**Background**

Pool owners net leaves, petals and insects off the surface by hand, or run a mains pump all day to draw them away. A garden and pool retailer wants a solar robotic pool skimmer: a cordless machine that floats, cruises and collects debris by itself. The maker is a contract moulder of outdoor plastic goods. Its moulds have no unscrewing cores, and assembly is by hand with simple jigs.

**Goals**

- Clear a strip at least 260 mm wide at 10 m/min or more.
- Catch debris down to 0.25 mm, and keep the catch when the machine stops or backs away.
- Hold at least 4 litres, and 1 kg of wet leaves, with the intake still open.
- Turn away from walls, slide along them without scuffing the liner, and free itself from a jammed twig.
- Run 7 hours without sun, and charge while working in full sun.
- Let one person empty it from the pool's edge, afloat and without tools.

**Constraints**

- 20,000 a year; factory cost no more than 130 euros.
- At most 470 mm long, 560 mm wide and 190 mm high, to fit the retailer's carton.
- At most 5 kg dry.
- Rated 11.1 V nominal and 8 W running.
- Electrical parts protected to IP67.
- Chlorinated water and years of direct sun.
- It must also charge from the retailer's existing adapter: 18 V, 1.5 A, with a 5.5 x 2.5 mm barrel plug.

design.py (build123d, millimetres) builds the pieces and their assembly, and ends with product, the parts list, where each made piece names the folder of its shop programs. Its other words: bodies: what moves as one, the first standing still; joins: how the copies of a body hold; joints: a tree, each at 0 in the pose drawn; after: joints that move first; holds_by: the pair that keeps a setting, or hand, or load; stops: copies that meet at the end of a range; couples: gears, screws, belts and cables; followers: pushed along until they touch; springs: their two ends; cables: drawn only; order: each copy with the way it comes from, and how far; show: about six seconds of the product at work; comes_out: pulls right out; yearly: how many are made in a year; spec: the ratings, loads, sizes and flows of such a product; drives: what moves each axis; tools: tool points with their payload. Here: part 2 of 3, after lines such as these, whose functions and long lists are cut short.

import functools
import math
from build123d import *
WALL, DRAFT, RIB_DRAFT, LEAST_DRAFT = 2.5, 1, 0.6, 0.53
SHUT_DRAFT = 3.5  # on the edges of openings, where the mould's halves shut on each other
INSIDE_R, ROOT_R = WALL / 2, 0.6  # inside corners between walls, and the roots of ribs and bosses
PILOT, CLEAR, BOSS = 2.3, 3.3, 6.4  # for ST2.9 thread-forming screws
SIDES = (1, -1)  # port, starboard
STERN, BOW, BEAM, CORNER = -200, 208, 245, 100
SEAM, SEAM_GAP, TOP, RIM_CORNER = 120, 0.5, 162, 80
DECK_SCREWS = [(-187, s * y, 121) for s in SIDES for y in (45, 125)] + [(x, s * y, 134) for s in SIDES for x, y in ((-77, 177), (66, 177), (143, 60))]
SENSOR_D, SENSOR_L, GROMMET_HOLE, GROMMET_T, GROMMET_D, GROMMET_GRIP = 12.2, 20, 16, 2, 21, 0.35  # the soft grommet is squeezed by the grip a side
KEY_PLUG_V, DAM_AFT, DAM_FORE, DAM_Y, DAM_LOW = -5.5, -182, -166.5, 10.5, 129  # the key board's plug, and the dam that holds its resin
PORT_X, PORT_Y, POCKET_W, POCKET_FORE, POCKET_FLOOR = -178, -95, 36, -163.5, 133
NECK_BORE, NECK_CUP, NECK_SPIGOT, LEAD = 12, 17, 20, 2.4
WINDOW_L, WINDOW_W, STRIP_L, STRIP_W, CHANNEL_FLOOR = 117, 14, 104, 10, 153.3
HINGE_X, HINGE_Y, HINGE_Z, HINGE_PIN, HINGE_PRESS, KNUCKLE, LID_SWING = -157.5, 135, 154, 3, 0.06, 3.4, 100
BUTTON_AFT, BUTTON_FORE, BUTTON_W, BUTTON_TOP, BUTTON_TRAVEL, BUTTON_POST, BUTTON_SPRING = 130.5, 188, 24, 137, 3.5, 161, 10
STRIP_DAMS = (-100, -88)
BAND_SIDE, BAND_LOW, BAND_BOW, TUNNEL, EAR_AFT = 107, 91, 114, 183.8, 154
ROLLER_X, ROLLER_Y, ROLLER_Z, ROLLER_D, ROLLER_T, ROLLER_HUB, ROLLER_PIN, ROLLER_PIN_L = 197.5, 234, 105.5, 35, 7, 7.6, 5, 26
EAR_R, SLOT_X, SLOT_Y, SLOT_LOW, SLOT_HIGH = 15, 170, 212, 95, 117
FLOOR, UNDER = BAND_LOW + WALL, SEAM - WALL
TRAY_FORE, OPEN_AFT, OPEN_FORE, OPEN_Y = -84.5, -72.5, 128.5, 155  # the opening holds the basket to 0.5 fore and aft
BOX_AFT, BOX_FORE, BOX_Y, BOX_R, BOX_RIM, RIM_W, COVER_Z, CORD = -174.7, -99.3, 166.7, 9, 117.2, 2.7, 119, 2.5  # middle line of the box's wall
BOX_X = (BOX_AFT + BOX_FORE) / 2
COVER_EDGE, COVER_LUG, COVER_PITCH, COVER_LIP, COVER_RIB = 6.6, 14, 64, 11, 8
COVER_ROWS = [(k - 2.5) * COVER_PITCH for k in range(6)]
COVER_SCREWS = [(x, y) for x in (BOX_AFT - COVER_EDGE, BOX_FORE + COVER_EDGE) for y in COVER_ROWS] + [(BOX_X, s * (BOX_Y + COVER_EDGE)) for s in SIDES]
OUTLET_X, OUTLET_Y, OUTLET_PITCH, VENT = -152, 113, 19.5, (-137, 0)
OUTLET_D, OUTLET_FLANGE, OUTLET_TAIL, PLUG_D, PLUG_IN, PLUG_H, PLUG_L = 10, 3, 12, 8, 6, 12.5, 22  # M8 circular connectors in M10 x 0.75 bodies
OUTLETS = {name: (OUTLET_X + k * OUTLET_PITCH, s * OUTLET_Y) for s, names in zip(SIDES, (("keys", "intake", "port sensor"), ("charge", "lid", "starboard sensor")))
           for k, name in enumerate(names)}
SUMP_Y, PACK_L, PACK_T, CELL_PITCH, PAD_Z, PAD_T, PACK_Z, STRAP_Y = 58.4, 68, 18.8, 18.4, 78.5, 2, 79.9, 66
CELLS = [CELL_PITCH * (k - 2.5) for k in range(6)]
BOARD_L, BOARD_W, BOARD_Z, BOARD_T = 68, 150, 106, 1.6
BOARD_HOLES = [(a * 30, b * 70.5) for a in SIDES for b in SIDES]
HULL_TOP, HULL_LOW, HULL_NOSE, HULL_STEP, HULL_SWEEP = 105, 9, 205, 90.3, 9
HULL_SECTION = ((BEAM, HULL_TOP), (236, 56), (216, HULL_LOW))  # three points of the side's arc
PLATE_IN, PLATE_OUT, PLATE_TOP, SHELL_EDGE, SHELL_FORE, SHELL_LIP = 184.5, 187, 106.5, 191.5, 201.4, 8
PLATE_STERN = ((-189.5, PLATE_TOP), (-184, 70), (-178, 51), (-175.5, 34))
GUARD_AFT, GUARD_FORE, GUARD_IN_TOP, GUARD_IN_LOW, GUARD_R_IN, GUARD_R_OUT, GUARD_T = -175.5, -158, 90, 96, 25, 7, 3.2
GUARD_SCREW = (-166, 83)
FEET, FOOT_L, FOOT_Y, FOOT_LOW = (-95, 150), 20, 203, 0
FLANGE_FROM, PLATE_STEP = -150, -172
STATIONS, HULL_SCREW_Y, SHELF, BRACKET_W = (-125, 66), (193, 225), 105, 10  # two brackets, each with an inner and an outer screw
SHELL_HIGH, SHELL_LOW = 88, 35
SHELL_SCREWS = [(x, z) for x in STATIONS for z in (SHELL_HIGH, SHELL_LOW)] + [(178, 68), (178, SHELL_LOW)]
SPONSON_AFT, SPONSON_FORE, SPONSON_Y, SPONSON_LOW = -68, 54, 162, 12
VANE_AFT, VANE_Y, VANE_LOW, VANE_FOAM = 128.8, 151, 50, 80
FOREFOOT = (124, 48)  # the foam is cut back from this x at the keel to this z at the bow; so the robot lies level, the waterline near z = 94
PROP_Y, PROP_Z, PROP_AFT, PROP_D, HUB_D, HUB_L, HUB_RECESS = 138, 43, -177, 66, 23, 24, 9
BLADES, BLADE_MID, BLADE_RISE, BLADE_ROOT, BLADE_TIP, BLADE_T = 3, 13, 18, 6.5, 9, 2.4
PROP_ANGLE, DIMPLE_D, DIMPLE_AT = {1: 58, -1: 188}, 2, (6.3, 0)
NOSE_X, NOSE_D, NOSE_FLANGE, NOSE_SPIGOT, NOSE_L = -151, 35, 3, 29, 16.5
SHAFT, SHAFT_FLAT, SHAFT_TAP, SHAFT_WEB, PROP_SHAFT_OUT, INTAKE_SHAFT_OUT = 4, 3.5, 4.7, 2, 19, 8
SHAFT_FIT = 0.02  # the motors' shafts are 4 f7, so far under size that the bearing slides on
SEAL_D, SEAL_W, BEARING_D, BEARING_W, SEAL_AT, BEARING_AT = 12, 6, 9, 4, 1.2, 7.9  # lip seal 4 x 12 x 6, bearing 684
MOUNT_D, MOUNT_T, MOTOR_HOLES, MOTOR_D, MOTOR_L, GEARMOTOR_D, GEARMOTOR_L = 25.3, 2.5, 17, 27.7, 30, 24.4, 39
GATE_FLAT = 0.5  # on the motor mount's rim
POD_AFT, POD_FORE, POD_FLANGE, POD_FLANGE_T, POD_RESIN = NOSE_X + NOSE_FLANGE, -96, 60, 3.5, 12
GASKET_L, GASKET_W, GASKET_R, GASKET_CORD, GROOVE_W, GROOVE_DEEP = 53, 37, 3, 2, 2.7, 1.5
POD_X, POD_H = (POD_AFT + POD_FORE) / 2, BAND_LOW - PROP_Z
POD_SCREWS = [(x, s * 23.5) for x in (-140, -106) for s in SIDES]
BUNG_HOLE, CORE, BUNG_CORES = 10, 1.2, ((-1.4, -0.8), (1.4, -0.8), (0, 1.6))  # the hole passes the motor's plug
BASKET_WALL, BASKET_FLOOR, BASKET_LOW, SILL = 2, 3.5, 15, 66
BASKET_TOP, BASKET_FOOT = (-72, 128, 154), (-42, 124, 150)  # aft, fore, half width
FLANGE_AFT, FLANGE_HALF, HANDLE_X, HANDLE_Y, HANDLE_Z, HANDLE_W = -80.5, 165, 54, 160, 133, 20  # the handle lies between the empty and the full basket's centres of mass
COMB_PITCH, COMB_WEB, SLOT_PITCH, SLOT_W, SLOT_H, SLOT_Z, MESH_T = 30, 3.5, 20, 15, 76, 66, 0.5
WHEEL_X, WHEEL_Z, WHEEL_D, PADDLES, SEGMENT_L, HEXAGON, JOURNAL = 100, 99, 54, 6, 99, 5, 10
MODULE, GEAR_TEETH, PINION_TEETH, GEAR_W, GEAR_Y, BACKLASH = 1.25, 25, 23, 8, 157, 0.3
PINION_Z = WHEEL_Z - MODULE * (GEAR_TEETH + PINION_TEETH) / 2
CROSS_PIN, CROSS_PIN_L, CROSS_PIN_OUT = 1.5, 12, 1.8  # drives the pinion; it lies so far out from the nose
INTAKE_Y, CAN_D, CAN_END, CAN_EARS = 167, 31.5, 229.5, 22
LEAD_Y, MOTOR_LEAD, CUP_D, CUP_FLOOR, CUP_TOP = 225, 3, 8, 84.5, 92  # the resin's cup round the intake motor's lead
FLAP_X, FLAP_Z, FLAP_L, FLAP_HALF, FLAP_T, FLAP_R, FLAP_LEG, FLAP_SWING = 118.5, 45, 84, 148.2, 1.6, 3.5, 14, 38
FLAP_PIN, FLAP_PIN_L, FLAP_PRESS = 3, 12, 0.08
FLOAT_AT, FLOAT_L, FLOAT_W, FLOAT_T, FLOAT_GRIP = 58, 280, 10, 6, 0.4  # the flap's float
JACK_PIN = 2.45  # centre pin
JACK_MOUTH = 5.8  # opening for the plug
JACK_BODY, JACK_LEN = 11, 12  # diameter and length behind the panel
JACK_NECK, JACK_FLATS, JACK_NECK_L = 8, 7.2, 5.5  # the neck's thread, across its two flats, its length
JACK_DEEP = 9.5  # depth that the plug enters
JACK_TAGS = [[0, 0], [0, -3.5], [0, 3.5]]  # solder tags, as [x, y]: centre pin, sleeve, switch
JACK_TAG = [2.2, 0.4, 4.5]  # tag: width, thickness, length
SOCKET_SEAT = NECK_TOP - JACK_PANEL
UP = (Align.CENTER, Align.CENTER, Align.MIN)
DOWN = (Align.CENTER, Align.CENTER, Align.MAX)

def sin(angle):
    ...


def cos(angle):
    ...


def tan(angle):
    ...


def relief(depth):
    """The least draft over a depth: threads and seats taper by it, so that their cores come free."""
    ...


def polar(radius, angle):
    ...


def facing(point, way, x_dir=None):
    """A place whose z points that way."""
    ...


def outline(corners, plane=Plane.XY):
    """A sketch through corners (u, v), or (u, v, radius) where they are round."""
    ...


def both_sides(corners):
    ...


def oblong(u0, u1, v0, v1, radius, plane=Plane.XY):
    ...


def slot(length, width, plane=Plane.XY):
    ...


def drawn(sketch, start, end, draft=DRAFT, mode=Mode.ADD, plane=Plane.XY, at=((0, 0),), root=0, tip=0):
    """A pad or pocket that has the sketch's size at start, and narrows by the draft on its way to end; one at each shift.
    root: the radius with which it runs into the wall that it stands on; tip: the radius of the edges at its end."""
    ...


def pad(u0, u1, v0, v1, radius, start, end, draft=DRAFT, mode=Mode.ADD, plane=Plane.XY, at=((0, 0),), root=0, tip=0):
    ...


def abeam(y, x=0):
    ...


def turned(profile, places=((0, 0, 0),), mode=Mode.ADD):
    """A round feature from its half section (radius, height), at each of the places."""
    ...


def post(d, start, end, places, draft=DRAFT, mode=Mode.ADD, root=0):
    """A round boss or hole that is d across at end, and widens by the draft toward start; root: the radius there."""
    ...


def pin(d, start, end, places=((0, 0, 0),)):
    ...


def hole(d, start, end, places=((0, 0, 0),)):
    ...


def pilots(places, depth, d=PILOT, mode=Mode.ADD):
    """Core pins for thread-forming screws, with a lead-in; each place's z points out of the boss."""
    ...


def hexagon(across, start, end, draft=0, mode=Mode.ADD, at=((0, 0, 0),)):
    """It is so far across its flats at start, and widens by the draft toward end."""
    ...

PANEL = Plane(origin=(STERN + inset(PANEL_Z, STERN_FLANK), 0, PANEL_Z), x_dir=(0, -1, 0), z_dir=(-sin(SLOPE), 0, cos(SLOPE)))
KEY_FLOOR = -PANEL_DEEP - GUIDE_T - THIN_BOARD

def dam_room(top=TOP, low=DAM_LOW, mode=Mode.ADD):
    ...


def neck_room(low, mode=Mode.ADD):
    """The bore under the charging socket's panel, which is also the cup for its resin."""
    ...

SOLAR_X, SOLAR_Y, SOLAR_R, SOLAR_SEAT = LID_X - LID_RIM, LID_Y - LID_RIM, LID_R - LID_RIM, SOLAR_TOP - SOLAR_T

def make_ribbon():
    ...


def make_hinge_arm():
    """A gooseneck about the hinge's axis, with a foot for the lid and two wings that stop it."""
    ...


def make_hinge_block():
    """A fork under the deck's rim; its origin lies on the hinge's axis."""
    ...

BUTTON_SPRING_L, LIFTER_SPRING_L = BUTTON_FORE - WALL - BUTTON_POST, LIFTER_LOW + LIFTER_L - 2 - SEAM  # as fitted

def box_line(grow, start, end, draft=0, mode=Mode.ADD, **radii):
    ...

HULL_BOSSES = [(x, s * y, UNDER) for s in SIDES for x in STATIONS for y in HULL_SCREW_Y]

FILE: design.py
def make_box_cover():
    groove, top, reach = CORD / 2 + 0.45, COVER_Z + WALL, (BOX_FORE - BOX_AFT) / 2 + COVER_EDGE + 4
    pips = [(x + k * (groove + 0.45), y) for x in (BOX_AFT, BOX_FORE) for y in (-140, *COVER_ROWS[1:-1], 140) for k in SIDES] + [p for k in SIDES for p in abeam(BOX_Y + k * (groove + 0.45), BOX_X)]
    with BuildPart() as cross_rib:  # it runs out on a lug at each end
        pad(-reach, reach, -0.9, 0.9, 0, top, top + COVER_RIB, RIB_DRAFT)
        extrude(outline([(2 - reach, top), (2 - reach, top + 2), (12 - reach, top + COVER_RIB), (reach - 12, top + COVER_RIB), (reach - 2, top + 2), (reach - 2, top)], Plane.XZ), amount=1, both=True, mode=Mode.INTERSECT)
    with BuildPart() as cover:
        with BuildSketch(Plane.XY.offset(COVER_Z)):
            add(oblong(BOX_AFT - groove - 1.3, BOX_FORE + groove + 1.3, -BOX_Y - groove - 1.3, BOX_Y + groove + 1.3, BOX_R + groove + 1.3))
            with Locations(*[(BOX_X, y) for y in COVER_ROWS]):
                RectangleRounded(2 * reach, COVER_LUG, 2)
            with Locations((BOX_X, 0)):
                RectangleRounded(COVER_LUG, 2 * (BOX_Y + COVER_EDGE) + 8, 2)
        extrude(amount=WALL)
        with Locations(*[(BOX_X, y + k * (COVER_LUG / 2 - 2)) for y in COVER_ROWS for k in SIDES]):  # a pair of ribs from lug to lug
            add(cross_rib.part)
        for side in SIDES:
            pad(-0.9, 0.9, side * (COVER_ROWS[-1] - COVER_LUG / 2 + 2), side * (BOX_Y + COVER_EDGE + 2), 0, top, top + COVER_RIB - 2, RIB_DRAFT, at=[(BOX_X + k * (COVER_LUG / 2 - 2), 0) for k in SIDES])
        with BuildSketch(Plane.XY.offset(COVER_Z)):  # the outer lip of the cord's groove
            for grow, mode in ((groove + 1.3, Mode.ADD), (groove, Mode.SUBTRACT)):
                add(oblong(BOX_AFT - grow, BOX_FORE + grow, -BOX_Y - grow, BOX_Y + grow, BOX_R + grow), mode=mode)
        extrude(amount=-3)
        with BuildPart():  # the deep inner lip keeps the edge from bowing between the screws
            box_line(-groove, COVER_Z, COVER_Z - COVER_LIP, RIB_DRAFT)
            box_line(-groove - 1.5, COVER_Z - COVER_LIP, COVER_Z, RIB_DRAFT, Mode.SUBTRACT)
        pin(2, COVER_Z, BOX_RIM + 0.3, pips)  # pairs of pips nip the cord, so that it stays in its groove
        hole(CLEAR, COVER_Z, top, COVER_SCREWS)
        hole(OUTLET_D + 0.2, COVER_Z, top, list(OUTLETS.values()))
        hole(4, COVER_Z, top, [VENT])
    return cover.part


def endless_cord(length, width, radius, cord):
    with BuildPart() as seal:
        path = oblong(-length / 2, length / 2, -width / 2, width / 2, radius).face().outer_wire()
        with BuildSketch(Plane.YZ):
            with Locations((width / 2, 0)):
                Circle(cord / 2)
        sweep(path=path)
    return seal.part


def make_cord_seal():
    return endless_cord(BOX_FORE - BOX_AFT, 2 * BOX_Y, BOX_R, CORD)


def make_bung():
    """Seals a thruster's three cores in the box's floor, so that a leaking pod stays apart; it goes in from below, and z = 0 is the flange's seat."""
    r, behind = BUNG_HOLE / 2, -WALL - 0.1
    with BuildPart() as bung:
        turned([(0, 1.5), (r + 2, 1.5, 0.5), (r + 2, 0), (r + 0.4, 0), (r + 0.4, behind), (r + 0.7, behind - 0.3), (r - 0.4, -4.5), (0, -4.5)])
        hole(CORE, -4.5, 1.5, BUNG_CORES)
    return bung.part


def make_battery_strap():
    with BuildPart() as strap:
        pad(-9, 9, -STRAP_Y - 5, STRAP_Y + 5, 4, 0, WALL, 0)
        for side in SIDES:
            pad(side * 9, side * 7.4, -STRAP_Y, STRAP_Y, 0, WALL, WALL + 2, 0)
        hole(CLEAR, 0, WALL, [(0, s * STRAP_Y) for s in SIDES])
    return strap.part


def make_battery_pad():
    with BuildPart() as foam:
        pad(-PACK_L / 2 + 2, PACK_L / 2 - 2, -SUMP_Y + 6, SUMP_Y - 6, 4, 0, PAD_T, 0)
    return foam.part


def make_main_board():
    with BuildPart() as board:
        with BuildSketch():
            RectangleRounded(BOARD_L, BOARD_W, 3)
            with Locations(*BOARD_HOLES):
                Circle(1.6, mode=Mode.SUBTRACT)
        extrude(amount=BOARD_T)
    return board.part


def make_roller():
    """A spoked wheel with a round tread, on a long hub; z = 0 is the middle of the tread."""
    r, t, low, high, bore, hub = ROLLER_D / 2, ROLLER_T / 2, SLOT_LOW + 0.1 - ROLLER_Z, SLOT_HIGH - 0.4 - ROLLER_Z, ROLLER_PIN / 2 + 0.1, ROLLER_HUB / 2
    with BuildPart() as roller:
        with BuildSketch(Plane.XZ):
            with BuildLine():
                ThreePointArc((r - 2.6, -t), (r, 0), (r - 2.6, t))
                Polyline((r - 2.6, t), (r - 3.4, t), (r - 3.5, 1), (hub + 0.2, 1), (hub, high), (bore + relief(high), high), (bore, 0),
                         (bore + relief(-low), low), (hub, low), (hub + 0.2, -1), (r - 3.5, -1), (r - 3.4, -t), (r - 2.6, -t))
            make_face()
        revolve(axis=Axis.Z)
        with BuildSketch(Plane.XY.offset(1)):
            with PolarLocations((r + hub - 3) / 2, 8):
                Rectangle(r - hub - 2.6, 1.1)
        extrude(amount=t - 1.2)
    return roller.part


# ---------------------------------------------------------------- hulls

def hull_arc():
    """Centre (y, z) and radius of the side's arc."""
    arc = Edge.make_three_point_arc(*HULL_SECTION)
    return arc.arc_center.X, arc.arc_center.Y, arc.radius


ARC_Y, ARC_Z, ARC_R = hull_arc()
QUARTER_Y = BEAM - CORNER


def quarter(z, wall=0):
    """Centre (x) and radius of the hull's round stern at height z, or of a face so far inside it."""
    sweep = HULL_SWEEP * ((HULL_TOP - z) / (HULL_TOP - HULL_LOW)) ** 3
    return STERN + CORNER + sweep, ARC_Y + math.sqrt((ARC_R - wall) ** 2 - (z - ARC_Z) ** 2) - QUARTER_Y


def hull_y(x, z, wall=0):
    centre, r = quarter(z, wall)
    return QUARTER_Y + math.sqrt(r * r - min(x - centre, 0) ** 2)


def hull_x(y, z, wall=0):
    centre, r = quarter(z, wall)
    return centre - math.sqrt(r * r - (y - QUARTER_Y) ** 2)


@functools.cache
def hull_body(wall=0):
    """The hull's skin, or the body that lies so far inside it."""
    sections, inboard = [], QUARTER_Y - 1
    for z in range(HULL_LOW - 3, HULL_TOP + 4, 17):
        centre, r = quarter(z, wall)
        sections.append(outline([(centre - r, inboard), (centre - r, QUARTER_Y + r, r), (BOW, QUARTER_Y + r), (BOW, inboard)], Plane.XY.offset(z)))
    with BuildPart() as body:
        loft(sections)
    return body.part


SHELL_SEATS = [(x, round(hull_y(x, z)) - 14, z) for x, z in SHELL_SCREWS]
OUTBOARD = Plane(origin=(0, 0, 0), x_dir=(0, 0, 1), z_dir=(0, 1, 0))  # sketches in (z, x), drawn toward port


def rib(x0, x1, z0, z1, end, radius=0, start=PLATE_OUT, draft=RIB_DRAFT, mode=Mode.ADD, at=((0, 0),), **radii):
    """A pad that stands outboard on the hull wall."""
    pad(z0, z1, x0, x1, radius, start, end, draft, mode, OUTBOARD, at, **radii)


def lip_line(gap, low, mode=Mode.ADD):
    """What lies inboard of the lip along the shell's top."""
    less = SHELL_LIP + gap
    pad(STERN + less, 2 * BOW, 0, BEAM - less, CORNER - less, low, SEAM, 0, mode)


def nose_seat(mouth):
    """The bore for a nose's spigot, as a half section from its mouth."""
    r, deep = NOSE_SPIGOT / 2 + 0.05, NOSE_L - NOSE_FLANGE + 0.5
    return [(r + 0.5, mouth), (r, mouth + 0.5), (r - relief(deep), mouth + deep)]


def guard_room(mode=Mode.ADD):
    """The opening of the guard, drawn from astern."""
    drawn(outline(guard_loop(GUARD_T - 0.05, SEAM)), GUARD_FORE - 34, GUARD_FORE, RIB_DRAFT, mode, Plane.YZ)


def guard_loop(wall, top):
    """The guard's outline (y, z), so far inside its outer face."""
    lean = (GUARD_IN_LOW - GUARD_IN_TOP) / BAND_LOW
    return [(PLATE_OUT - wall, top), (PLATE_OUT - wall, wall, GUARD_R_OUT - wall), (GUARD_IN_LOW + wall, wall, GUARD_R_IN - wall), (GUARD_IN_LOW + wall - lean * top, top)]


def bulges(wall=0, vane_low=VANE_LOW, mode=Mode.ADD):
    """The sponson beside the basket, and the vane that leads the water past the gears into the mouth; with wall, the room so far inside them"""
    start, root, nose = PLATE_OUT + 0.1 if wall else PLATE_IN, 0 if wall else INSIDE_R, HULL_NOSE - 0.5
    across = wall / math.cos(math.atan2(PLATE_IN - VANE_Y, nose - VANE_AFT - 3))
    with BuildPart() as sponson:
        rib(SPONSON_AFT + wall, SPONSON_FORE - wall, SPONSON_LOW + wall, UNDER - wall, SPONSON_Y + wall, 8 - wall, start, root=root)
        fillet(sponson.edges().group_by(Axis.Y)[0], 5 - wall)
    with BuildPart() as vane:
        rib(VANE_AFT + wall, nose - 3 * wall, vane_low + wall, UNDER - wall, VANE_Y + 1.4 * wall, 0, start, root=root)
        extrude(outline([(VANE_AFT + 3, VANE_Y + across), (nose, PLATE_IN + across), (BOW, PLATE_IN + across), (BOW, VANE_Y)]), amount=SEAM, mode=Mode.SUBTRACT)
        if wall:
            fillet(vane.edges().filter_by(lambda edge: edge.center().Y < PLATE_OUT), INSIDE_R)
    with BuildPart() as both:
        add([sponson.part, vane.part])
        if root:
            split(bisect_by=Plane.XY.offset(UNDER), keep=Keep.BOTTOM)
    add(both.part, mode=mode)


@functools.cache
def hull_wall():
    """The inner half of the port hull, with its guard, feet, brackets and bow end."""
    feet, stations, bosses = [(x, 0) for x in FEET], [(x, 0) for x in STATIONS], [p for p in HULL_BOSSES if p[1] > 0]
    seats = [facing(p, (0, 1, 0)) for p in SHELL_SEATS]
    with BuildPart() as flange:  # it closes the shell below
        rib(FLANGE_FROM, HULL_NOSE - 1, HULL_LOW, HULL_LOW + 2.8, BEAM)
        add(hull_body(WALL + 0.3), mode=Mode.INTERSECT)
    with BuildPart() as bow_end:
        rib(SHELL_FORE + 0.2, HULL_NOSE, HULL_LOW, HULL_STEP, BEAM)
        add(hull_body(), mode=Mode.INTERSECT)
    with BuildPart() as guard:
        drawn(outline(guard_loop(0, BAND_LOW)), GUARD_FORE, GUARD_AFT, RIB_DRAFT, plane=Plane.YZ)
        pad(GUARD_SCREW[1] - 6, GUARD_IN_TOP + 2, BAND_LOW - 2.8, BAND_LOW, 0, GUARD_FORE, GUARD_AFT, RIB_DRAFT, plane=Plane.YZ)  # foot of the inner leg
        guard_room(Mode.SUBTRACT)
        pad(GUARD_AFT - 5, GUARD_SCREW[0] + CLEAR / 2, GUARD_SCREW[1] - CLEAR / 2, GUARD_SCREW[1] + CLEAR / 2, CLEAR / 2 - 0.05, BAND_LOW - 4, BAND_LOW + 1, 0, Mode.SUBTRACT)
        rib(STERN, GUARD_FORE, -9, SEAM, GUARD_SCREW[1] - 7, mode=Mode.INTERSECT)
    tongue = []  # behind the shell's edge
    for y, thick in ((PLATE_OUT, 2.2), (SHELL_EDGE + 3, 1.8)):
        line = [(hull_x(SHELL_EDGE + 3, z, WALL + 1.2) + 1.1 - thick / 2, z) for z in (HULL_LOW + 2, 45, HULL_TOP - 4)]
        fore = [(x + thick, z) for x, z in line]
        with BuildSketch(Plane.XZ.offset(-y)) as section:
            with BuildLine():
                ThreePointArc(*line), Line(line[2], fore[2]), ThreePointArc(*fore[::-1]), Line(fore[0], line[0])
            make_face()
        tongue.append(section.sketch)
    with BuildPart() as wells:  # screw wells out to the shell's bosses, from the wall or from the vane's face
        bulges()
        rib(STERN, BOW, 0, SEAM, BEAM, start=PLATE_IN, draft=0)
        with BuildPart(mode=Mode.INTERSECT):
            for seat, (x, y, z) in zip(seats, SHELL_SEATS):
                in_vane = x > VANE_AFT and z > VANE_LOW
                post(11, (SPONSON_Y if in_vane else PLATE_OUT) - y, 0, [seat], root=0 if in_vane else ROOT_R)
    with BuildPart() as wall:
        with BuildSketch(Plane.XZ.offset(-PLATE_IN)):
            with BuildLine():
                Spline(*PLATE_STERN, tangents=((0.03, -1), (0, -1)))
                Polyline(PLATE_STERN[-1], (GUARD_AFT, GUARD_R_OUT), (GUARD_FORE, GUARD_R_OUT), (GUARD_FORE, HULL_LOW), (HULL_NOSE, HULL_LOW), (HULL_NOSE, PLATE_TOP),
                         (HULL_NOSE - 0.5, UNDER), (TRAY_FORE + 4, UNDER), (TRAY_FORE + 2, UNDER - INSIDE_R), (PLATE_STEP, UNDER - INSIDE_R),  # clear of the radius round the tray
                         (PLATE_STEP, PLATE_TOP), PLATE_STERN[0])
            make_face()
        plate = extrude(amount=PLATE_IN - PLATE_OUT)
        bulges()
        bulges(WALL, mode=Mode.SUBTRACT)
        add([flange.part, bow_end.part])
        corner = wall.vertices().sort_by_distance((SHELL_FORE, PLATE_OUT, HULL_LOW + 2.8))[0]  # where wall, flange and bow end meet
        fillet(wall.edges().filter_by(lambda edge: edge.distance_to(corner) < 0.01), INSIDE_R)
        with BuildPart() as lip:
            add(plate)
            loft(tongue, ruled=True)
            fillet(lip.faces().filter_by(Plane.XZ).sort_by(Axis.Y)[1].inner_wires()[0].edges(), ROOT_R)
            split(bisect_by=Plane.XZ.offset(-PLATE_OUT), keep=Keep.BOTTOM)
        add([guard.part, wells.part])
        rib(-FOOT_L / 2, FOOT_L / 2, FOOT_LOW, HULL_LOW + 2.5, FOOT_Y, 4.5, PLATE_IN, at=feet)
        fillet(wall.edges(Select.NEW).filter_by(lambda edge: edge.center().Y > PLATE_IN + 0.5), 1)
        with BuildPart():  # brackets: a shelf with two bosses, on a web that stands on the upper screw well
            rib(-BRACKET_W / 2, BRACKET_W / 2, SHELF - 3.2, SHELF, HULL_SCREW_Y[1] + 5, at=stations)
            rib(-1.4, 1.4, SHELL_HIGH + 4.8, SHELF - 1, HULL_SCREW_Y[1] - 2, at=stations)
            post(BOSS, SHELF - 1 - UNDER, 0, bosses)
            pad(-1.2, 1.2, PLATE_OUT - 1, HULL_SCREW_Y[1], 0, SHELF - 1, UNDER - INSIDE_R, RIB_DRAFT, at=stations)
        with BuildPart(mode=Mode.SUBTRACT):
            rib(2 - FOOT_L / 2, FOOT_L / 2 - 2, FOOT_LOW + 2, HULL_LOW + 0.3, FOOT_Y - 2, 2.5, PLATE_IN, at=feet, tip=1)
            for seat, (x, y, z) in zip(seats, SHELL_SEATS):
                turned([(0, SPONSON_Y - y), (3.5 + (y - SPONSON_Y) * tan(DRAFT), SPONSON_Y - y), (3.5, -2.2), (CLEAR / 2, -2.2), (CLEAR / 2, 0), (0, 0)], [seat])
            pilots(bosses, 11.2)
            extrude(outline([(HULL_NOSE - 2.5, UNDER + 0.5), (HULL_NOSE, UNDER + 0.5), (HULL_NOSE, UNDER - 2)], Plane.XZ), amount=BEAM, both=True)  # clear of the radius behind the chassis' band
    return wall.part


CAN = facing((WHEEL_X, 0, PINION_Z), (0, 1, 0))
CAN_SCREWS = [facing((WHEEL_X + k * CAN_EARS, PLATE_IN, PINION_Z), (0, -1, 0)) for k in SIDES]


def make_hull_wall(side=1):
    """The port one has the seat of the intake motor's can"""
    with BuildPart() as wall:
        add(hull_wall())
        if side > 0:
            post(BOSS, -WALL, -10.5, CAN_SCREWS)
            with BuildPart(mode=Mode.SUBTRACT):
                pin(CAN_D + 0.25, PLATE_IN, PLATE_OUT, [CAN])
                rib(WHEEL_X - CUP_D / 2 - 2.5, WHEEL_X + CUP_D / 2 + 2.5, PINION_Z, CUP_TOP + 5, PLATE_OUT, 2, PLATE_IN, 0)  # cup and lead pass with the can
                pilots(CAN_SCREWS, 8.5)
        else:
            mirror(about=Plane.XZ, mode=Mode.REPLACE)
    return wall.part


def cup(top=CUP_TOP, mode=Mode.ADD):
    """The room for the resin round the intake motor's lead."""
    post(CUP_D, top, CUP_FLOOR, [(WHEEL_X, LEAD_Y)], mode=mode)


def make_intake_can():
    """The intake motor's housing, drawn out toward the basket's place after two screws"""
    mouth, flange = INTAKE_Y + NOSE_FLANGE, PLATE_IN - WALL
    with BuildPart() as can:
        turned([(0, mouth), (NOSE_D / 2, mouth), (NOSE_D / 2 + 0.2, flange), (NOSE_D / 2 + 0.2, PLATE_IN), (CAN_D / 2, PLATE_IN), (14.9, CAN_END + 2, 0.6), (0, CAN_END + 2)], [CAN])
        rib(WHEEL_X - CAN_EARS - 4.5, WHEEL_X + CAN_EARS + 4.5, PINION_Z - 6, PINION_Z + 6, PLATE_IN, 5, flange, 0)
        post(CUP_D + 3, PINION_Z + 12, CUP_TOP, [(WHEEL_X, LEAD_Y)])
        cup(mode=Mode.SUBTRACT)
        with BuildPart(mode=Mode.SUBTRACT):
            turned([(0, mouth), *nose_seat(mouth), (13.6, PLATE_IN + 1), (12.9, CAN_END, INSIDE_R), (0, CAN_END)], [CAN])
            pin(CLEAR, 0, WALL, CAN_SCREWS)
            pin(MOTOR_LEAD, PINION_Z, CUP_FLOOR, [(WHEEL_X, LEAD_Y)])  # the lead's jacket fills it, and keeps the resin in the cup
    return can.part


@functools.cache
def hull_shell():
    with BuildPart() as room:
        add(hull_body(WALL))
        rib(2 * STERN, BOW, 0, HULL_TOP - WALL + 0.5, BEAM, mode=Mode.INTERSECT)
        lip_line(0, HULL_TOP - WALL - 0.2)
        post(BOSS, 20, 0, [facing(p, (0, 1, 0)) for p in SHELL_SEATS], mode=Mode.SUBTRACT)
    with BuildPart() as shell:
        add(hull_body())
        rib(2 * STERN, SHELL_FORE, HULL_LOW - 0.2, HULL_TOP + 0.3, BEAM + 1, start=SHELL_EDGE, mode=Mode.INTERSECT)
        rim = shell.faces().sort_by(Axis.Z)[-1].edges().filter_by(lambda edge: edge.center().Y > SHELL_EDGE + 1 and edge.center().X < SHELL_FORE - 1)
        fillet(rim, 2.5)
        add(room.part, mode=Mode.SUBTRACT)
        with BuildPart(mode=Mode.SUBTRACT):
            rib(EAR_AFT - 0.8, BOW + 10, HULL_STEP, SEAM, SHELL_EDGE - 1, start=BEAM + 1)  # notch for the roller's ear
            pilots([facing(p, (0, -1, 0)) for p in SHELL_SEATS], 11)
    return shell.part


def make_hull_shell(side=1):
    with BuildPart() as shell:
        add(hull_shell())
        if side < 0:
            mirror(about=Plane.XZ, mode=Mode.REPLACE)
    return shell.part

def make_float(side=1):
    """Closed-cell foam that fills the hull and its bulges, up to the chassis"""
    start, low, high, fore, stations = PLATE_OUT + 0.1, HULL_LOW + 3.6, UNDER - 0.3, SHELL_FORE - 0.6, [(x, 0) for x in STATIONS]
    stern = [(z, hull_x(SHELL_EDGE + 3, z, WALL + 5)) for z in (low, 25, 45, 70, HULL_TOP - 4)]
    with BuildPart() as room:
        add(hull_body(WALL + 0.3))
        rib(2 * STERN, BOW, 0, HULL_TOP - WALL + 0.2, BEAM, mode=Mode.INTERSECT)
        lip_line(0.4, HULL_TOP - 8)
    with BuildPart() as foam:
        drawn(outline([*stern, (high, stern[-1][1]), (high, fore), (FOREFOOT[1], fore), (low, FOREFOOT[0])]), start, BEAM, plane=OUTBOARD)
        add(room.part, mode=Mode.INTERSECT)
        bulges(WALL + 0.3, VANE_FOAM)
        with BuildPart(mode=Mode.SUBTRACT):
            rib(SLOT_X - WALL - 1.5, BOW + 5, HULL_STEP - 0.6, SEAM + 5, SLOT_Y - WALL - 1.5, 0, BEAM, DRAFT)  # for the roller's housing
            post(13, BEAM, start, [facing((x, 0, z), (0, 1, 0)) for x, z in SHELL_SCREWS])
            rib(-BRACKET_W / 2 - 2.5, BRACKET_W / 2 + 2.5, SHELF - 4.6, SEAM + 5, start, 0, BEAM, DRAFT, at=stations)
            rib(-3, 3, SHELL_HIGH, SHELF, start, 0, BEAM, DRAFT, at=stations)
            if side > 0:
                post(CAN_D + 0.5, BEAM, start, [CAN])
                rib(WHEEL_X - CAN_EARS - 5, WHEEL_X + CAN_EARS + 5, PINION_Z - 5, PINION_Z + 5, start, 4, BEAM, DRAFT)
                rib(WHEEL_X - CUP_D / 2 - 3.5, WHEEL_X + CUP_D / 2 + 3.5, PINION_Z, SEAM + 5, start, 0, BEAM, DRAFT)  # it slides on past cup and lead
        if side < 0:
            mirror(about=Plane.XZ, mode=Mode.REPLACE)
    return foam.part


def make_stern_float():
    """Closed-cell foam in the tray behind the box, under the cover's lugs: it bears the stern when the lid stands open"""
    aft, fore, high = STERN + WALL + 0.5, BOX_AFT - 3.5, COVER_Z - 0.2
    with BuildPart() as foam:
        pad(aft, fore, -QUARTER_Y - 5, QUARTER_Y + 5, 2, high, FLOOR, tip=INSIDE_R)
        with BuildPart(mode=Mode.SUBTRACT):  # notches for the screw wells and the cover's bosses
            pad(-6.4, 12, -6.4, 6.4, 5, FLOOR, high, at=[p[:2] for p in DECK_SCREWS if p[0] < TRAY_FORE])
            pad(-4.2, 12, -10, 10, 3, FLOOR, high, at=[p for p in COVER_SCREWS if p[0] < BOX_AFT])
    return foam.part


# ---------------------------------------------------------------- drives

def pod_body(wall=0):
    """The pod's skin about the propeller's axis, or the room so far inside it."""
    r, top = NOSE_D / 2 - wall, POD_H
    wide = r + top * tan(DRAFT)
    with BuildPart() as body:
        with BuildSketch(Plane.YZ.offset(POD_AFT)):
            with BuildLine():
                ThreePointArc(polar(r, -DRAFT), (0, -r), polar(r, 180 + DRAFT))
                Polyline(polar(r, 180 + DRAFT), (-wide, top), (wide, top), polar(r, -DRAFT))
            make_face()
        extrude(amount=POD_FORE - POD_AFT)
        aft = POD_AFT + wall - 0.5 if wall else POD_AFT - 5
        plan = both_sides([(aft, wide + 1), (POD_FORE - wall, wide + 1, 13 - wall)])
        drawn(outline(plan), top, -r - 1, mode=Mode.INTERSECT)
    return body.part


def pod_bore(mode=Mode.ADD):
    turned([(0, 0), *nose_seat(0), (0, NOSE_L - NOSE_FLANGE + 0.5)], [facing((POD_AFT, 0, 0), (1, 0, 0))], mode)


def make_pod():
    half, axis = POD_FLANGE / 2, [facing((POD_AFT, 0, 0), (1, 0, 0))]
    with BuildPart() as collar:
        pin(NOSE_D - 2, 1, 13, axis)
        pad(POD_AFT - 5, POD_AFT + 12, -half, half, 0, -NOSE_D / 2, NOSE_D / 2, mode=Mode.INTERSECT)
    with BuildPart() as pod:
        add(pod_body())
        pad(POD_X - half, POD_X + half, -half, half, 6, POD_H, POD_H - POD_FLANGE_T, 0)
        add(pod_body(WALL), mode=Mode.SUBTRACT)
        add(collar.part)
        pod_bore(Mode.SUBTRACT)
        with BuildSketch(Plane.XY.offset(POD_H)):  # the gasket's groove; the screws stand outside it
            with Locations((POD_X, 0)):
                RectangleRounded(GASKET_L + GROOVE_W, GASKET_W + GROOVE_W, GASKET_R + GROOVE_W / 2)
                RectangleRounded(GASKET_L - GROOVE_W, GASKET_W - GROOVE_W, GASKET_R - GROOVE_W / 2, mode=Mode.SUBTRACT)
        extrude(amount=-GROOVE_DEEP, mode=Mode.SUBTRACT)
        hole(CLEAR, POD_H - POD_FLANGE_T, POD_H, POD_SCREWS)
    return pod.part


def make_pod_gasket():
    return endless_cord(GASKET_L, GASKET_W, GASKET_R, GASKET_CORD)


def make_pod_nose():
    """Bonded into its housing; the lip seal goes in from the dry side, against a rim. z runs from its wet face toward the motor."""
    r, spigot, seal, seat, back = NOSE_D / 2, NOSE_SPIGOT / 2, SEAL_D / 2 - 0.1, NOSE_L - MOUNT_T, SEAL_AT + SEAL_W + 1
    with BuildPart() as nose:
        turned([(4.7, 0), (r, 0, 2), (r, NOSE_FLANGE), (spigot, NOSE_FLANGE), (spigot - relief(NOSE_L - NOSE_FLANGE), NOSE_L - 0.4), (spigot - 0.5, NOSE_L),
                (MOUNT_D / 2 + 0.1, NOSE_L), (MOUNT_D / 2 + 0.1, seat), (12, seat), (11.8, WALL), (7.8, WALL), (7.7, back),
                (seal + 0.5, back), (seal + relief(SEAL_W), back - 1), (seal, SEAL_AT), (4.7, SEAL_AT)])
    return nose.part


def make_motor_mount():
    """z = 0 is the motor's face; the collar carries the bearing and backs the lip seal, which in turn shuts the bearing in."""
    tip, shoulder, bore = SEAL_AT + SEAL_W + 0.2 - NOSE_L, BEARING_AT + BEARING_W - NOSE_L, BEARING_D / 2 - 0.04
    with BuildPart() as mount:
        turned([(3.55, 0), (MOUNT_D / 2, 0), (MOUNT_D / 2, -MOUNT_T + 0.3), (MOUNT_D / 2 - 0.3, -MOUNT_T), (5.65, -MOUNT_T), (5.55, tip),
                (bore + 0.3, tip), (bore + relief(BEARING_W), tip + 0.5), (bore, shoulder), (3.7, shoulder), (3.55, -MOUNT_T)])
        hole(3.2, -MOUNT_T, 0, [(s * MOTOR_HOLES / 2, 0) for s in SIDES])
        split(bisect_by=Plane.XZ.offset(GATE_FLAT - MOUNT_D / 2))  # a flat keeps the gate's vestige off the nose's bore
    return mount.part


def flatted(bottom, mouth):
    """The bore for a motor's shaft; its flat faces -x."""
    d = SHAFT + 0.02 + 2 * relief(abs(mouth - bottom))
    with BuildSketch() as section:
        Circle(d / 2)
        with Locations((SHAFT - SHAFT_FLAT - d / 2, 0)):
            Rectangle(d, d, align=(Align.MAX, Align.CENTER), mode=Mode.SUBTRACT)
    drawn(section.sketch, mouth, bottom, LEAST_DRAFT, Mode.SUBTRACT)


def blade_slab(hand, low, high):
    """The twisted layer from low to high, measured along the axis from a blade's middle face; the blade points along x."""
    sections = []
    for r, half in ((HUB_D / 2 - 4, BLADE_ROOT - 0.4), (PROP_D / 2 + 2, BLADE_TIP + 0.2)):
        rise = hand * BLADE_RISE / 2 / half * 11
        corners = [(-11, BLADE_MID - rise + low), (11, BLADE_MID + rise + low), (11, BLADE_MID + rise + high), (-11, BLADE_MID - rise + high)]
        sections.append(outline(corners, Plane.YZ.offset(r)))
    with BuildPart() as slab:
        loft(sections, ruled=True)
    return slab.part


def make_propeller(side=1):
    """z runs forward from the hub's flat end."""
    r, shaft_end = HUB_D / 2, NOSE_X - PROP_SHAFT_OUT - PROP_AFT
    with BuildPart() as blade:
        add(blade_slab(-1, -BLADE_T / 2, BLADE_T / 2))
        with BuildSketch():
            Polygon((r - 3.5, -BLADE_ROOT + 0.3), (PROP_D / 2, -BLADE_TIP), (PROP_D / 2, BLADE_TIP), (r - 3.5, BLADE_ROOT - 0.3), align=None)
            Circle(PROP_D / 2, mode=Mode.INTERSECT)
            fillet(vertices().filter_by(lambda corner: corner.X > r and abs(corner.Y) > 1), 3.5)
        extrude(amount=HUB_L, mode=Mode.INTERSECT)
    with BuildPart() as propeller:
        turned([(0, 0), (r - 0.15, 0, 0.6), (r + 0.1, BLADE_MID), (r - 0.1, HUB_L), (0, HUB_L)])
        with PolarLocations(0, BLADES):
            add(blade.part)
        turned([(6.3, WALL), (r - 2.2, WALL), (r - 1.9, HUB_L), (0, HUB_L), (0, HUB_L - 5), (4, HUB_L - 5), (4.2, shaft_end + 0.5), (6.2, shaft_end - 0.5)], mode=Mode.SUBTRACT)  # cored
        post(HUB_RECESS - 0.2, 0, shaft_end - SHAFT_WEB, [(0, 0)], mode=Mode.SUBTRACT)
        hole(2.2, 0, shaft_end)
        hole(DIMPLE_D, 0, 0.4, [DIMPLE_AT])
        flatted(shaft_end, HUB_L - 5)
        if side < 0:
            mirror(about=Plane.XZ, mode=Mode.REPLACE)
    return propeller.part


def gear_body(teeth):
    """Involute teeth on a cored wheel; a tooth points along x, the web lies on z = 0."""
    pitch = MODULE * teeth / 2
    base, tip, root = pitch * cos(20), pitch + MODULE, pitch - 1.25 * MODULE

    def half_angle(r):
        lean = math.acos(min(base / r, 1))
        return math.degrees((math.pi * MODULE / 2 - BACKLASH / 2) / (2 * pitch) + tan(20) - math.radians(20) - math.tan(lean) + lean)

    with BuildSketch() as wheel:
        with BuildLine():
            for k in range(teeth):
                at, step = k * 360 / teeth, 360 / teeth
                rise, fall = ([polar(r, at + way * half_angle(r)) for r in (base, pitch, tip)] for way in (-1, 1))
                feet = [polar(root, at - half_angle(base) - 0.6), polar(root, at + half_angle(base) + 0.6), polar(root, at + step - half_angle(base) - 0.6)]
                Line(feet[0], rise[0]), ThreePointArc(*rise), Line(rise[2], fall[2]), ThreePointArc(*fall[::-1]), Polyline(fall[0], feet[1], feet[2])
        make_face()
    extrude(wheel.sketch, amount=GEAR_W)
    turned([(JOURNAL / 2 + 0.1, WALL, INSIDE_R), (root - 2.2, WALL, INSIDE_R), (root - 2, GEAR_W), (JOURNAL / 2, GEAR_W)], mode=Mode.SUBTRACT)


JOURNAL_L, AXLE_TAP = GEAR_Y - 1.5 * SEGMENT_L - 0.3, 5


def journal():
    """Slides onto the shaft's end, and is held there by a screw through the web."""
    turned([(0, 0), (JOURNAL / 2 + relief(JOURNAL_L / 2), 0), (JOURNAL / 2 - relief(JOURNAL_L / 2), -JOURNAL_L + 0.5), (JOURNAL / 2 - 0.5, -JOURNAL_L), (0, -JOURNAL_L)])
    hexagon(HEXAGON + 0.1, 0, -JOURNAL_L, LEAST_DRAFT, Mode.SUBTRACT)
    hole(3.2, 0, WALL)


def make_wheel_gear():
    with BuildPart() as gear:
        gear_body(GEAR_TEETH)
        journal()
        post(6.4, GEAR_W, WALL, [(0, 0)], mode=Mode.SUBTRACT)
    return gear.part


def make_wheel_journal():
    with BuildPart() as bush:
        Cylinder(JOURNAL / 2 + 2.5, WALL, align=UP)
        journal()
    return bush.part


PINION_SEAT = GEAR_Y + GEAR_W - INTAKE_Y + INTAKE_SHAFT_OUT  # where the shaft's end bears


def make_pinion():
    """z = 0 is the face toward the motor; the shaft's cross pin lies in a slot of the hub."""
    hub, bed = -1.5, GEAR_Y + GEAR_W - INTAKE_Y + CROSS_PIN_OUT + CROSS_PIN / 2 + 0.2
    with BuildPart() as pinion:
        gear_body(PINION_TEETH)
        post(JOURNAL - 1.5, 0, hub, [(0, 0)])
        drawn(slot(CROSS_PIN_L + 3.4, CROSS_PIN + 4), 0, hub)
        with BuildPart(mode=Mode.SUBTRACT):
            post(SHAFT + 0.02, hub, PINION_SEAT, [(0, 0)], LEAST_DRAFT)
            pad(-CROSS_PIN_L / 2 - 0.2, CROSS_PIN_L / 2 + 0.2, -CROSS_PIN / 2 - 0.03, CROSS_PIN / 2 + 0.03, 0, hub, bed, 0)
            pin(2.2, PINION_SEAT, GEAR_W)
    return pinion.part


def make_paddle_segment():
    half, r = SEGMENT_L / 2, WHEEL_D / 2
    with BuildPart() as vane:
        pad(0, r, -1.15, 1.15, 0, 0, half, 0.55)
    with BuildPart() as segment:
        Cylinder(r, 1, align=UP)
        post(9.4, 0, half, [(0, 0)], RIB_DRAFT)
        with PolarLocations(0, PADDLES):
            add(vane.part)
        hexagon(HEXAGON + 0.1, 0, half, 0.55, Mode.SUBTRACT)
        mirror(about=Plane.XY)
    return segment.part


def make_wheel_shaft():
    with BuildPart() as shaft:
        with BuildSketch():
            RegularPolygon(HEXAGON / 2, 6, major_radius=False)
        extrude(amount=GEAR_Y, both=True)
        ends = [facing((0, 0, side * GEAR_Y), (0, 0, side)) for side in SIDES]
        turned([(0, 0), (1.5, 0), (1.5, -AXLE_TAP), (1.25, -AXLE_TAP), (1.25, -AXLE_TAP - 2), (0, -AXLE_TAP - 2.7)], ends, Mode.SUBTRACT)  # M3
    return shaft.part


# ---------------------------------------------------------------- basket

def basket_at(z, wall=0):
    """Aft end, fore end and half width of the basket at a height."""
    share = (z - BASKET_LOW) / (SEAM - BASKET_LOW)
    aft, fore, half = (a + (b - a) * share for a, b in zip(BASKET_FOOT, BASKET_TOP))
    return aft + wall / cos(BASKET_RAKE), fore - wall, half - wall


BASKET_RAKE = math.degrees(math.atan2(BASKET_FOOT[0] - BASKET_TOP[0], SEAM - BASKET_LOW))
BASKET_FLARE = math.degrees(math.atan2(BASKET_TOP[2] - BASKET_FOOT[2], SEAM - BASKET_LOW))
REAR_FACE = Plane(origin=(basket_at(SLOT_Z, BASKET_WALL)[0], 0, SLOT_Z), x_dir=(0, 1, 0), z_dir=(cos(BASKET_RAKE), 0, sin(BASKET_RAKE)))
SIDE_SLOTS_X, REAR_SLOTS, SIDE_SLOTS = 14, 14, 4
SIDE_FACES = [Plane(origin=(SIDE_SLOTS_X, s * basket_at(SLOT_Z, BASKET_WALL)[2], SLOT_Z), x_dir=(s, 0, 0), z_dir=(0, -s * cos(BASKET_FLARE), sin(BASKET_FLARE))) for s in SIDES]
FLOOR_X = (BASKET_FOOT[0] + BASKET_FOOT[1]) / 2
HANDLE_POSTS = [(HANDLE_X, s * HANDLE_Y, HANDLE_Z) for s in SIDES]
FLAP_END = basket_at(FLAP_Z)[2] - 0.2  # the pins end under the basket's outer face
PATCH_D, PATCH_Y = 8, basket_at(FLAP_Z)[2] + 1.5  # cloth over the pins' holes, on bosses so high that a pin doesn't reach it when the flap shifts
PIN_PATCHES = [facing((FLAP_X, s * PATCH_Y, FLAP_Z), (0, s, 0)) for s in SIDES]
LEG_T = 2.4
LEG_STOP = (FLAP_X - FLAP_LEG * sin(FLAP_SWING) - LEG_T / 2 * cos(FLAP_SWING), FLAP_Z - FLAP_LEG * cos(FLAP_SWING) + LEG_T / 2 * sin(FLAP_SWING))  # where the raised flap's legs meet their ribs


def basket_body(wall=0, top=SEAM, mode=Mode.ADD):
    sections = []
    for z in (BASKET_LOW + wall * BASKET_FLOOR / BASKET_WALL, top):
        aft, fore, half = basket_at(z, wall)
        sections.append(outline(both_sides([(aft, half, 7 - wall), (fore, half, 0.8 - wall / 5)]), Plane.XY.offset(z)))
    return loft(sections, ruled=True, mode=mode)


def basket_mouth():
    """It leaves the cheeks whole: their ends stand against the chassis' opening, and keep the gears in mesh."""
    half = basket_at(SEAM + WALL, BASKET_WALL)[2] - 0.6
    pad(FLAP_X, BOW, -half, half, 0, SEAM + WALL, SILL, BASKET_FLARE)


def basket_windows(face, count, way):
    """Upright slots through a wall, drawn along its slide."""
    with BuildSketch(face.offset(0.5)) as slots:
        with GridLocations(SLOT_PITCH, 1, count, 1):
            SlotOverall(SLOT_H, SLOT_W, rotation=90)
    return Compound([Solid.extrude(slot, Vector(way) * (BASKET_WALL + 2)) for slot in slots.sketch.faces()])


def make_basket():
    x, sides = LEG_STOP[0] + (LEG_STOP[1] - BASKET_LOW) * tan(RIB_DRAFT), abeam(BASKET_FOOT[2])
    with BuildPart() as room:
        basket_body(BASKET_WALL, SEAM + WALL)
        basket_mouth()
        pad(x - 2.6, x, -7, 7, 0, BASKET_LOW, LEG_STOP[1] + 3, RIB_DRAFT, Mode.SUBTRACT, at=sides)  # the flap's upper and lower stops
        pad(FLAP_X - 46, FLAP_X - 43.4, -7, 7, 0, BASKET_LOW, FLAP_Z - FLAP_T / 2, RIB_DRAFT, Mode.SUBTRACT, at=sides)
    with BuildPart() as basket:
        basket_body()
        pad(FLANGE_AFT, BASKET_TOP[1], -FLANGE_HALF, FLANGE_HALF, 7, SEAM, SEAM + WALL, 0)
        post(JOURNAL + 4.5, basket_at(WHEEL_Z)[2] - 1, GEAR_Y - 0.4, [facing((WHEEL_X, 0, WHEEL_Z), (0, side, 0)) for side in SIDES])
        post(PATCH_D, basket_at(FLAP_Z)[2] - 1, PATCH_Y, [facing((FLAP_X, 0, FLAP_Z), (0, side, 0)) for side in SIDES])
        post(BOSS, SEAM + WALL - HANDLE_Z, 0, HANDLE_POSTS)
        add(room.part, mode=Mode.SUBTRACT)
        with BuildPart(mode=Mode.SUBTRACT):
            pilots(HANDLE_POSTS, 9)
            pin(JOURNAL + 0.25, FLAP_HALF, BEAM, [facing((WHEEL_X, 0, WHEEL_Z), (0, side, 0)) for side in SIDES])
            pin(FLAP_PIN + 0.3, FLAP_HALF, BEAM, [facing((FLAP_X, 0, FLAP_Z), (0, side, 0)) for side in SIDES])
            add([basket_windows(REAR_FACE, REAR_SLOTS, (-1, 0, 0)), *[basket_windows(face, SIDE_SLOTS, (0, side, 0)) for side, face in zip(SIDES, SIDE_FACES)]])
        with BuildSketch(Plane.XY.offset(BASKET_LOW)):  # honeycomb floor
            with Locations(*[(FLOOR_X + i * COMB_PITCH * cos(30), (j - (8 - i % 2) / 2) * COMB_PITCH) for i in range(-2, 3) for j in range(9 - i % 2)]):
                RegularPolygon((COMB_PITCH - COMB_WEB) / 2, 6, major_radius=False)
        extrude(amount=BASKET_FLOOR, mode=Mode.SUBTRACT)
    return basket.part


MESH = {"floor": (146, 282), "rear": (REAR_SLOTS * SLOT_PITCH + 6, SLOT_H + 10), "side": (SIDE_SLOTS * SLOT_PITCH + 6, SLOT_H + 10)}


def make_mesh(name):
    with BuildPart() as mesh:
        with BuildSketch():
            RectangleRounded(*MESH[name], 4)
        extrude(amount=MESH_T)
    return mesh.part


def make_pin_patch():
    with BuildPart() as patch:
        Cylinder(PATCH_D / 2, MESH_T, align=UP)
    return patch.part


def make_handle():
    """A channel across the basket; z = 0 lies on the posts."""
    half, w, low = HANDLE_Y + 5.2, HANDLE_W / 2, SEAM + WALL + 0.5 - HANDLE_Z
    with BuildPart() as handle:
        pad(-w, w, -half, half, 4, low, WALL, SHUT_DRAFT)
        fillet(handle.edges().group_by(Axis.Z)[-1], 1.5)
        pad(-w + 2, w - 2, -half - 2, half + 2, 0, low, 0, SHUT_DRAFT, Mode.SUBTRACT)
        hole(CLEAR, 0, WALL, [(0, s * HANDLE_Y) for s in SIDES])
    return handle.part


def make_flap():
    """A weir, hinged on the y axis below the sill. Afloat it rises until its edge breaks the surface, and shuts the basket; under way the flow holds it under."""
    t, end = FLAP_T / 2, FLAP_HALF
    with BuildPart() as flap:
        pad(-FLAP_L, FLAP_R, -end, end, 1, -t, t, 0)
        with BuildPart():  # the float's frame, which also stiffens the plate
            w, half = FLOAT_W / 2 - FLOAT_GRIP, FLOAT_L / 2 - FLOAT_GRIP
            pad(-FLOAT_AT - w - 1.3, -FLOAT_AT + w + 1.3, -half - 1.3, half + 1.3, 2, -t, -t - FLOAT_T, RIB_DRAFT)
            pad(-FLOAT_AT - w, -FLOAT_AT + w, -half, half, 1, -t - FLOAT_T, -t, RIB_DRAFT, Mode.SUBTRACT)
        for side in SIDES:
            pin(2 * FLAP_R - 0.4, end - 11, end, [facing((0, 0, 0), (0, side, 0))])
            grow = FLAP_LEG * tan(RIB_DRAFT)
            pad(-LEG_T / 2 - grow, LEG_T / 2 + grow, side * (end - 7), side * (end - 0.6), 0, 0, -FLAP_LEG, RIB_DRAFT)
            hole(FLAP_PIN - FLAP_PRESS, FLAP_END - FLAP_PIN_L, end, [facing((0, 0, 0), (0, side, 0))])
    return flap.part


def make_flap_float():
    with BuildPart() as foam:
        with BuildSketch():
            RectangleRounded(FLOAT_W, FLOAT_L, 1.5)
        extrude(amount=FLOAT_T)
    return foam.part


# ---------------------------------------------------------------- bought parts

def pan_screw(d, length, head, high, point):
    with BuildPart() as screw:
        turned([(0, -length), (d / 2 - point * 0.49, -length), (d / 2, point - length), (d / 2, 0), (head / 2, 0), (head / 2, high, high * 0.55), (0, high)])
        with BuildSketch(Plane.XY.offset(high)):  # cross recess
            Rectangle(d, d / 4)
            Rectangle(d / 4, d)
        extrude(amount=-high / 2, mode=Mode.SUBTRACT)
    return screw.part


def make_dowel(d, length):
    with BuildPart() as pin:
        Cylinder(d / 2, length, align=UP)
        chamfer(pin.edges().filter_by(GeomType.CIRCLE), d / 10)
    return pin.part


def make_key_potting():
    """Poured into the dam with the deck upside down, over the key board's plug."""
    back = PANEL.offset(KEY_FLOOR - 2)
    with BuildPart() as resin:
        dam_room()
        split(bisect_by=back, keep=Keep.BOTTOM)
        split(bisect_by=Plane.XY.offset(DAM_LOW + 1), keep=Keep.TOP)
        extrude(oblong(-7.5, 7.5, KEY_PLUG_V - 2.7, KEY_PLUG_V + 2.7, 0, back), amount=-5.5, mode=Mode.SUBTRACT)
        hole(LEAD, -20, 0, [back.location * Pos(0, KEY_PLUG_V)])
    return resin.part


def make_strip_potting():
    """Poured between the two dams, it shuts the light strip's channel round the lid's lead."""
    deep, half = SOLAR_SEAT - CHANNEL_FLOOR, (STRIP_DAMS[1] - STRIP_DAMS[0]) / 2 - 0.7
    with BuildPart() as resin:
        pad(-half, half, -WINDOW_W / 2, WINDOW_W / 2, 0, deep, 0)
        hole(LEAD, -half, half, [facing((0, 0, deep / 2), (1, 0, 0))])
    return resin.part


def make_socket_potting():
    """Poured into the upturned neck, round the sealed socket and over its tags."""
    low, back = POCKET_FLOOR - WALL + 1, SOCKET_SEAT - JACK_LEN
    with BuildPart() as resin:
        neck_room(low)
        hole(JACK_BODY, back, SOCKET_SEAT)
        pad(-JACK_TAG[0] / 2, JACK_TAG[0] / 2, -JACK_TAG[1] / 2, JACK_TAG[1] / 2, 0, back, back - JACK_TAG[2], 0, Mode.SUBTRACT, at=JACK_TAGS)
        hole(LEAD, low, back - JACK_TAG[2])
    return resin.part


def make_lead_potting():
    with BuildPart() as resin:
        cup(CUP_TOP - 0.5)
        hole(MOTOR_LEAD, CUP_FLOOR, CUP_TOP, [(WHEEL_X, LEAD_Y)])
    return resin.part


def make_pod_potting():
    """Poured into the open pod, it leads the motor's heat to the wetted wall; what runs in beside the collar is left out"""
    face = NOSE_X + NOSE_L
    with BuildPart() as resin:
        add(pod_body(WALL))
        pad(face, POD_FORE, -NOSE_D, NOSE_D, 0, -NOSE_D, POD_RESIN, 0, Mode.INTERSECT)
        hole(MOTOR_D, 0, MOTOR_L, [facing((face, 0, 0), (1, 0, 0))])
    return resin.part


def make_o_ring(bore, cord):
    with BuildPart() as ring:
        Torus((bore + cord) / 2, cord / 2)
    return ring.part


def make_ring(inner, outer, width):
    with BuildPart() as ring:
        Cylinder(outer / 2, width, align=UP)
        hole(inner, 0, width)
    return ring.part


def make_lip_seal():
    """Its open side faces the water at z = 0."""
    r, out = (SHAFT - SHAFT_FIT) / 2, SEAL_D / 2
    with BuildPart() as seal:
        turned([(out - 0.3, SEAL_W), (out, SEAL_W - 0.6), (out, 0), (out - 1.1, 0), (out - 1.1, 4.3), (r + 1.5, 4.3), (r + 1.9, 1.5),
                (r + 1.4, 0.4), (r + 0.9, 0.4), (r, 1.6), (r + 0.7, 4.3), (r, 5.4), (r + 0.9, SEAL_W)])
    return seal.part


def make_motor(d, length, box=0):
    """A cased motor whose face lies on z = 0 and whose shaft points to -z; box is the length of its 25 mm gearbox."""
    with BuildPart() as motor:
        Cylinder(d / 2, length, align=UP)
        fillet(motor.edges().group_by(Axis.Z)[-1], 1.2)
        if box:
            Cylinder(12.5, box, align=UP)
        Cylinder(3.5, 2, align=DOWN)
        hole(SHAFT + 0.06, -2, 14)
        hole(3, 0, 4, [(s * MOTOR_HOLES / 2, 0) for s in SIDES])
    return motor.part


def make_motor_shaft(out, flat=0):
    """With a flat of that length, or else with a hole for a cross pin."""
    r, end = (SHAFT - SHAFT_FIT) / 2, -NOSE_L - out
    with BuildPart() as shaft:
        turned([(0, 13.9), (r, 13.9), (r, end + 0.3), (r - 0.3, end), (0, end)])
        if flat:
            pad(SHAFT / 2 - SHAFT_FLAT, -SHAFT, -SHAFT, SHAFT, 0, end, end + flat, 0, Mode.SUBTRACT)
        else:
            hole(CROSS_PIN, -SHAFT, SHAFT, [facing((0, 0, -NOSE_L - CROSS_PIN_OUT), (1, 0, 0))])
        hole(2, end, end + SHAFT_TAP)
    return shaft.part


def make_battery():
    """Six 18650 cells side by side in their sleeve, with the protection board along their ends."""
    with BuildPart() as pack:
        with BuildSketch(Plane.YZ):
            with Locations(*[(y, PACK_T / 2) for y in CELLS]):
                Circle(PACK_T / 2)
            with Locations((0, PACK_T / 2)):
                Rectangle(5 * CELL_PITCH, PACK_T - 4)
        extrude(amount=PACK_L / 2, both=True)
    return pack.part


def make_box_socket():
    """Its flange lies on z = 0; the O-ring under the flange and the contacts are left out"""
    with BuildPart() as socket:
        turned([(0, -OUTLET_TAIL), (4, -OUTLET_TAIL), (4, -8), (OUTLET_D / 2, -8), (OUTLET_D / 2, 0), (0, 0)])
        hexagon(13, 0, OUTLET_FLANGE)
        hole(PLUG_D, OUTLET_FLANGE - PLUG_IN - 0.8, OUTLET_FLANGE)
    return socket.part


def make_lead_plug():
    """An angled plug, moulded onto its lead, which leaves along x; its coupling screw seats on z = 0."""
    with BuildPart() as plug:
        turned([(0, -PLUG_IN), (PLUG_D / 2, -PLUG_IN), (PLUG_D / 2, 0), (5, 0), (5, 7.5), (4.5, 7.5), (4.5, PLUG_H + 4.5, 2), (0, PLUG_H + 4.5)])
        post(5.5, 0, PLUG_L, [facing((0, 0, PLUG_H), (1, 0, 0))], 3)
    return plug.part


def make_nut(across, bore, high):
    with BuildPart() as nut:
        hexagon(across, 0, -high)
        hole(bore, 0, -high)
    return nut.part


def make_vent():
    with BuildPart() as vent:
        Cylinder(6, 0.4, align=UP)
    return vent.part


def make_jack_body():
    """Its shoulder lies on z = 0; the gasket on it is left out"""
    with BuildPart() as body:
        Cylinder(JACK_NECK / 2, JACK_NECK_L, align=UP)
        Box(JACK_NECK, JACK_FLATS, 2 * JACK_NECK_L, mode=Mode.INTERSECT)  # two flats keep it from turning
        Cylinder(JACK_BODY / 2, JACK_LEN, align=DOWN)
        with Locations((0, 0, JACK_NECK_L)):
            Cylinder(JACK_MOUTH / 2, JACK_DEEP, align=DOWN, mode=Mode.SUBTRACT)
    return body.part


def make_jack_metal():
    wide, thick, long = JACK_TAG
    with BuildPart() as metal:
        with Locations((0, 0, JACK_NECK_L - JACK_DEEP)):
            Cylinder(JACK_PIN / 2, JACK_DEEP - 1, align=UP)
        fillet(metal.edges().group_by(Axis.Z)[-1], 0.3 * JACK_PIN)
        for x, y in JACK_TAGS:
            with Locations((x, y, -JACK_LEN - long / 2)):
                Box(wide, thick, long)
            with Locations(Location((x, y, -JACK_LEN - 0.65 * long), (90, 0, 0))):
                Cylinder(0.28 * wide, 2, mode=Mode.SUBTRACT)  # wire eye
    return metal.part


def make_sensor():
    with BuildPart() as sensor:
        turned([(0, 3.5), (5, 3.5), (5, 4), (7.5, 4, 0.8), (7.5, 2), (SENSOR_D / 2, 2), (SENSOR_D / 2, 4 - SENSOR_L, 1), (0, 4 - SENSOR_L)])
    return sensor.part


# ---------------------------------------------------------------- places

NOSES = [*[facing((NOSE_X, s * PROP_Y, PROP_Z), (1, 0, 0)) for s in SIDES], facing((WHEEL_X, INTAKE_Y, PINION_Z), (0, 1, 0))]  # port, starboard, intake
MOTORS = [nose * Pos(0, 0, NOSE_L) for nose in NOSES]
PROPELLERS = [facing((PROP_AFT, s * PROP_Y, PROP_Z), (1, 0, 0)) * Rot(0, 0, PROP_ANGLE[s]) for s in SIDES]
PINION_TURN = 90 + 180 / PINION_TEETH  # a gap faces the gear's tooth
PINION = facing((WHEEL_X, GEAR_Y + GEAR_W, PINION_Z), (0, -1, 0)) * Rot(0, 0, PINION_TURN)
WHEEL = facing((WHEEL_X, 0, WHEEL_Z), (0, 1, 0), (0, 0, -1))
HINGES = [(HINGE_X, s * HINGE_Y, HINGE_Z) for s in SIDES]
BUTTON_SEATS = [(x, 0, SEAM + BUTTON_SPRING / 2 + 0.4) for x in (BUTTON_POST, BUTTON_POST + BUTTON_SPRING_L)]
FLIP = Rot(180, 0, 0)

if __name__ == "__main__":
    long_screw, short_screw = (pan_screw(2.9, length, 5.5, 2.4, 2.3) for length in (13, 9.5))
    motor_screw, shaft_screw = pan_screw(3, 6, 5.6, 2.4, 0.4), pan_screw(2, 6, 4, 1.6, 0.25)
    pod, pod_gasket, nose, mount, lip_seal = make_pod(), make_pod_gasket(), make_pod_nose(), make_motor_mount(), make_lip_seal()
    inner_ring, outer_ring = make_ring(SHAFT, 5.6, BEARING_W), make_ring(5.7, BEARING_D, BEARING_W)
    motor, motor_shaft, roller, segment = make_motor(MOTOR_D, MOTOR_L), make_motor_shaft(PROP_SHAFT_OUT, 14), make_roller(), make_paddle_segment()
    arm, block, ribbon, side_mesh, pin_patch = make_hinge_arm(), make_hinge_block(), make_ribbon(), make_mesh("side"), make_pin_patch()
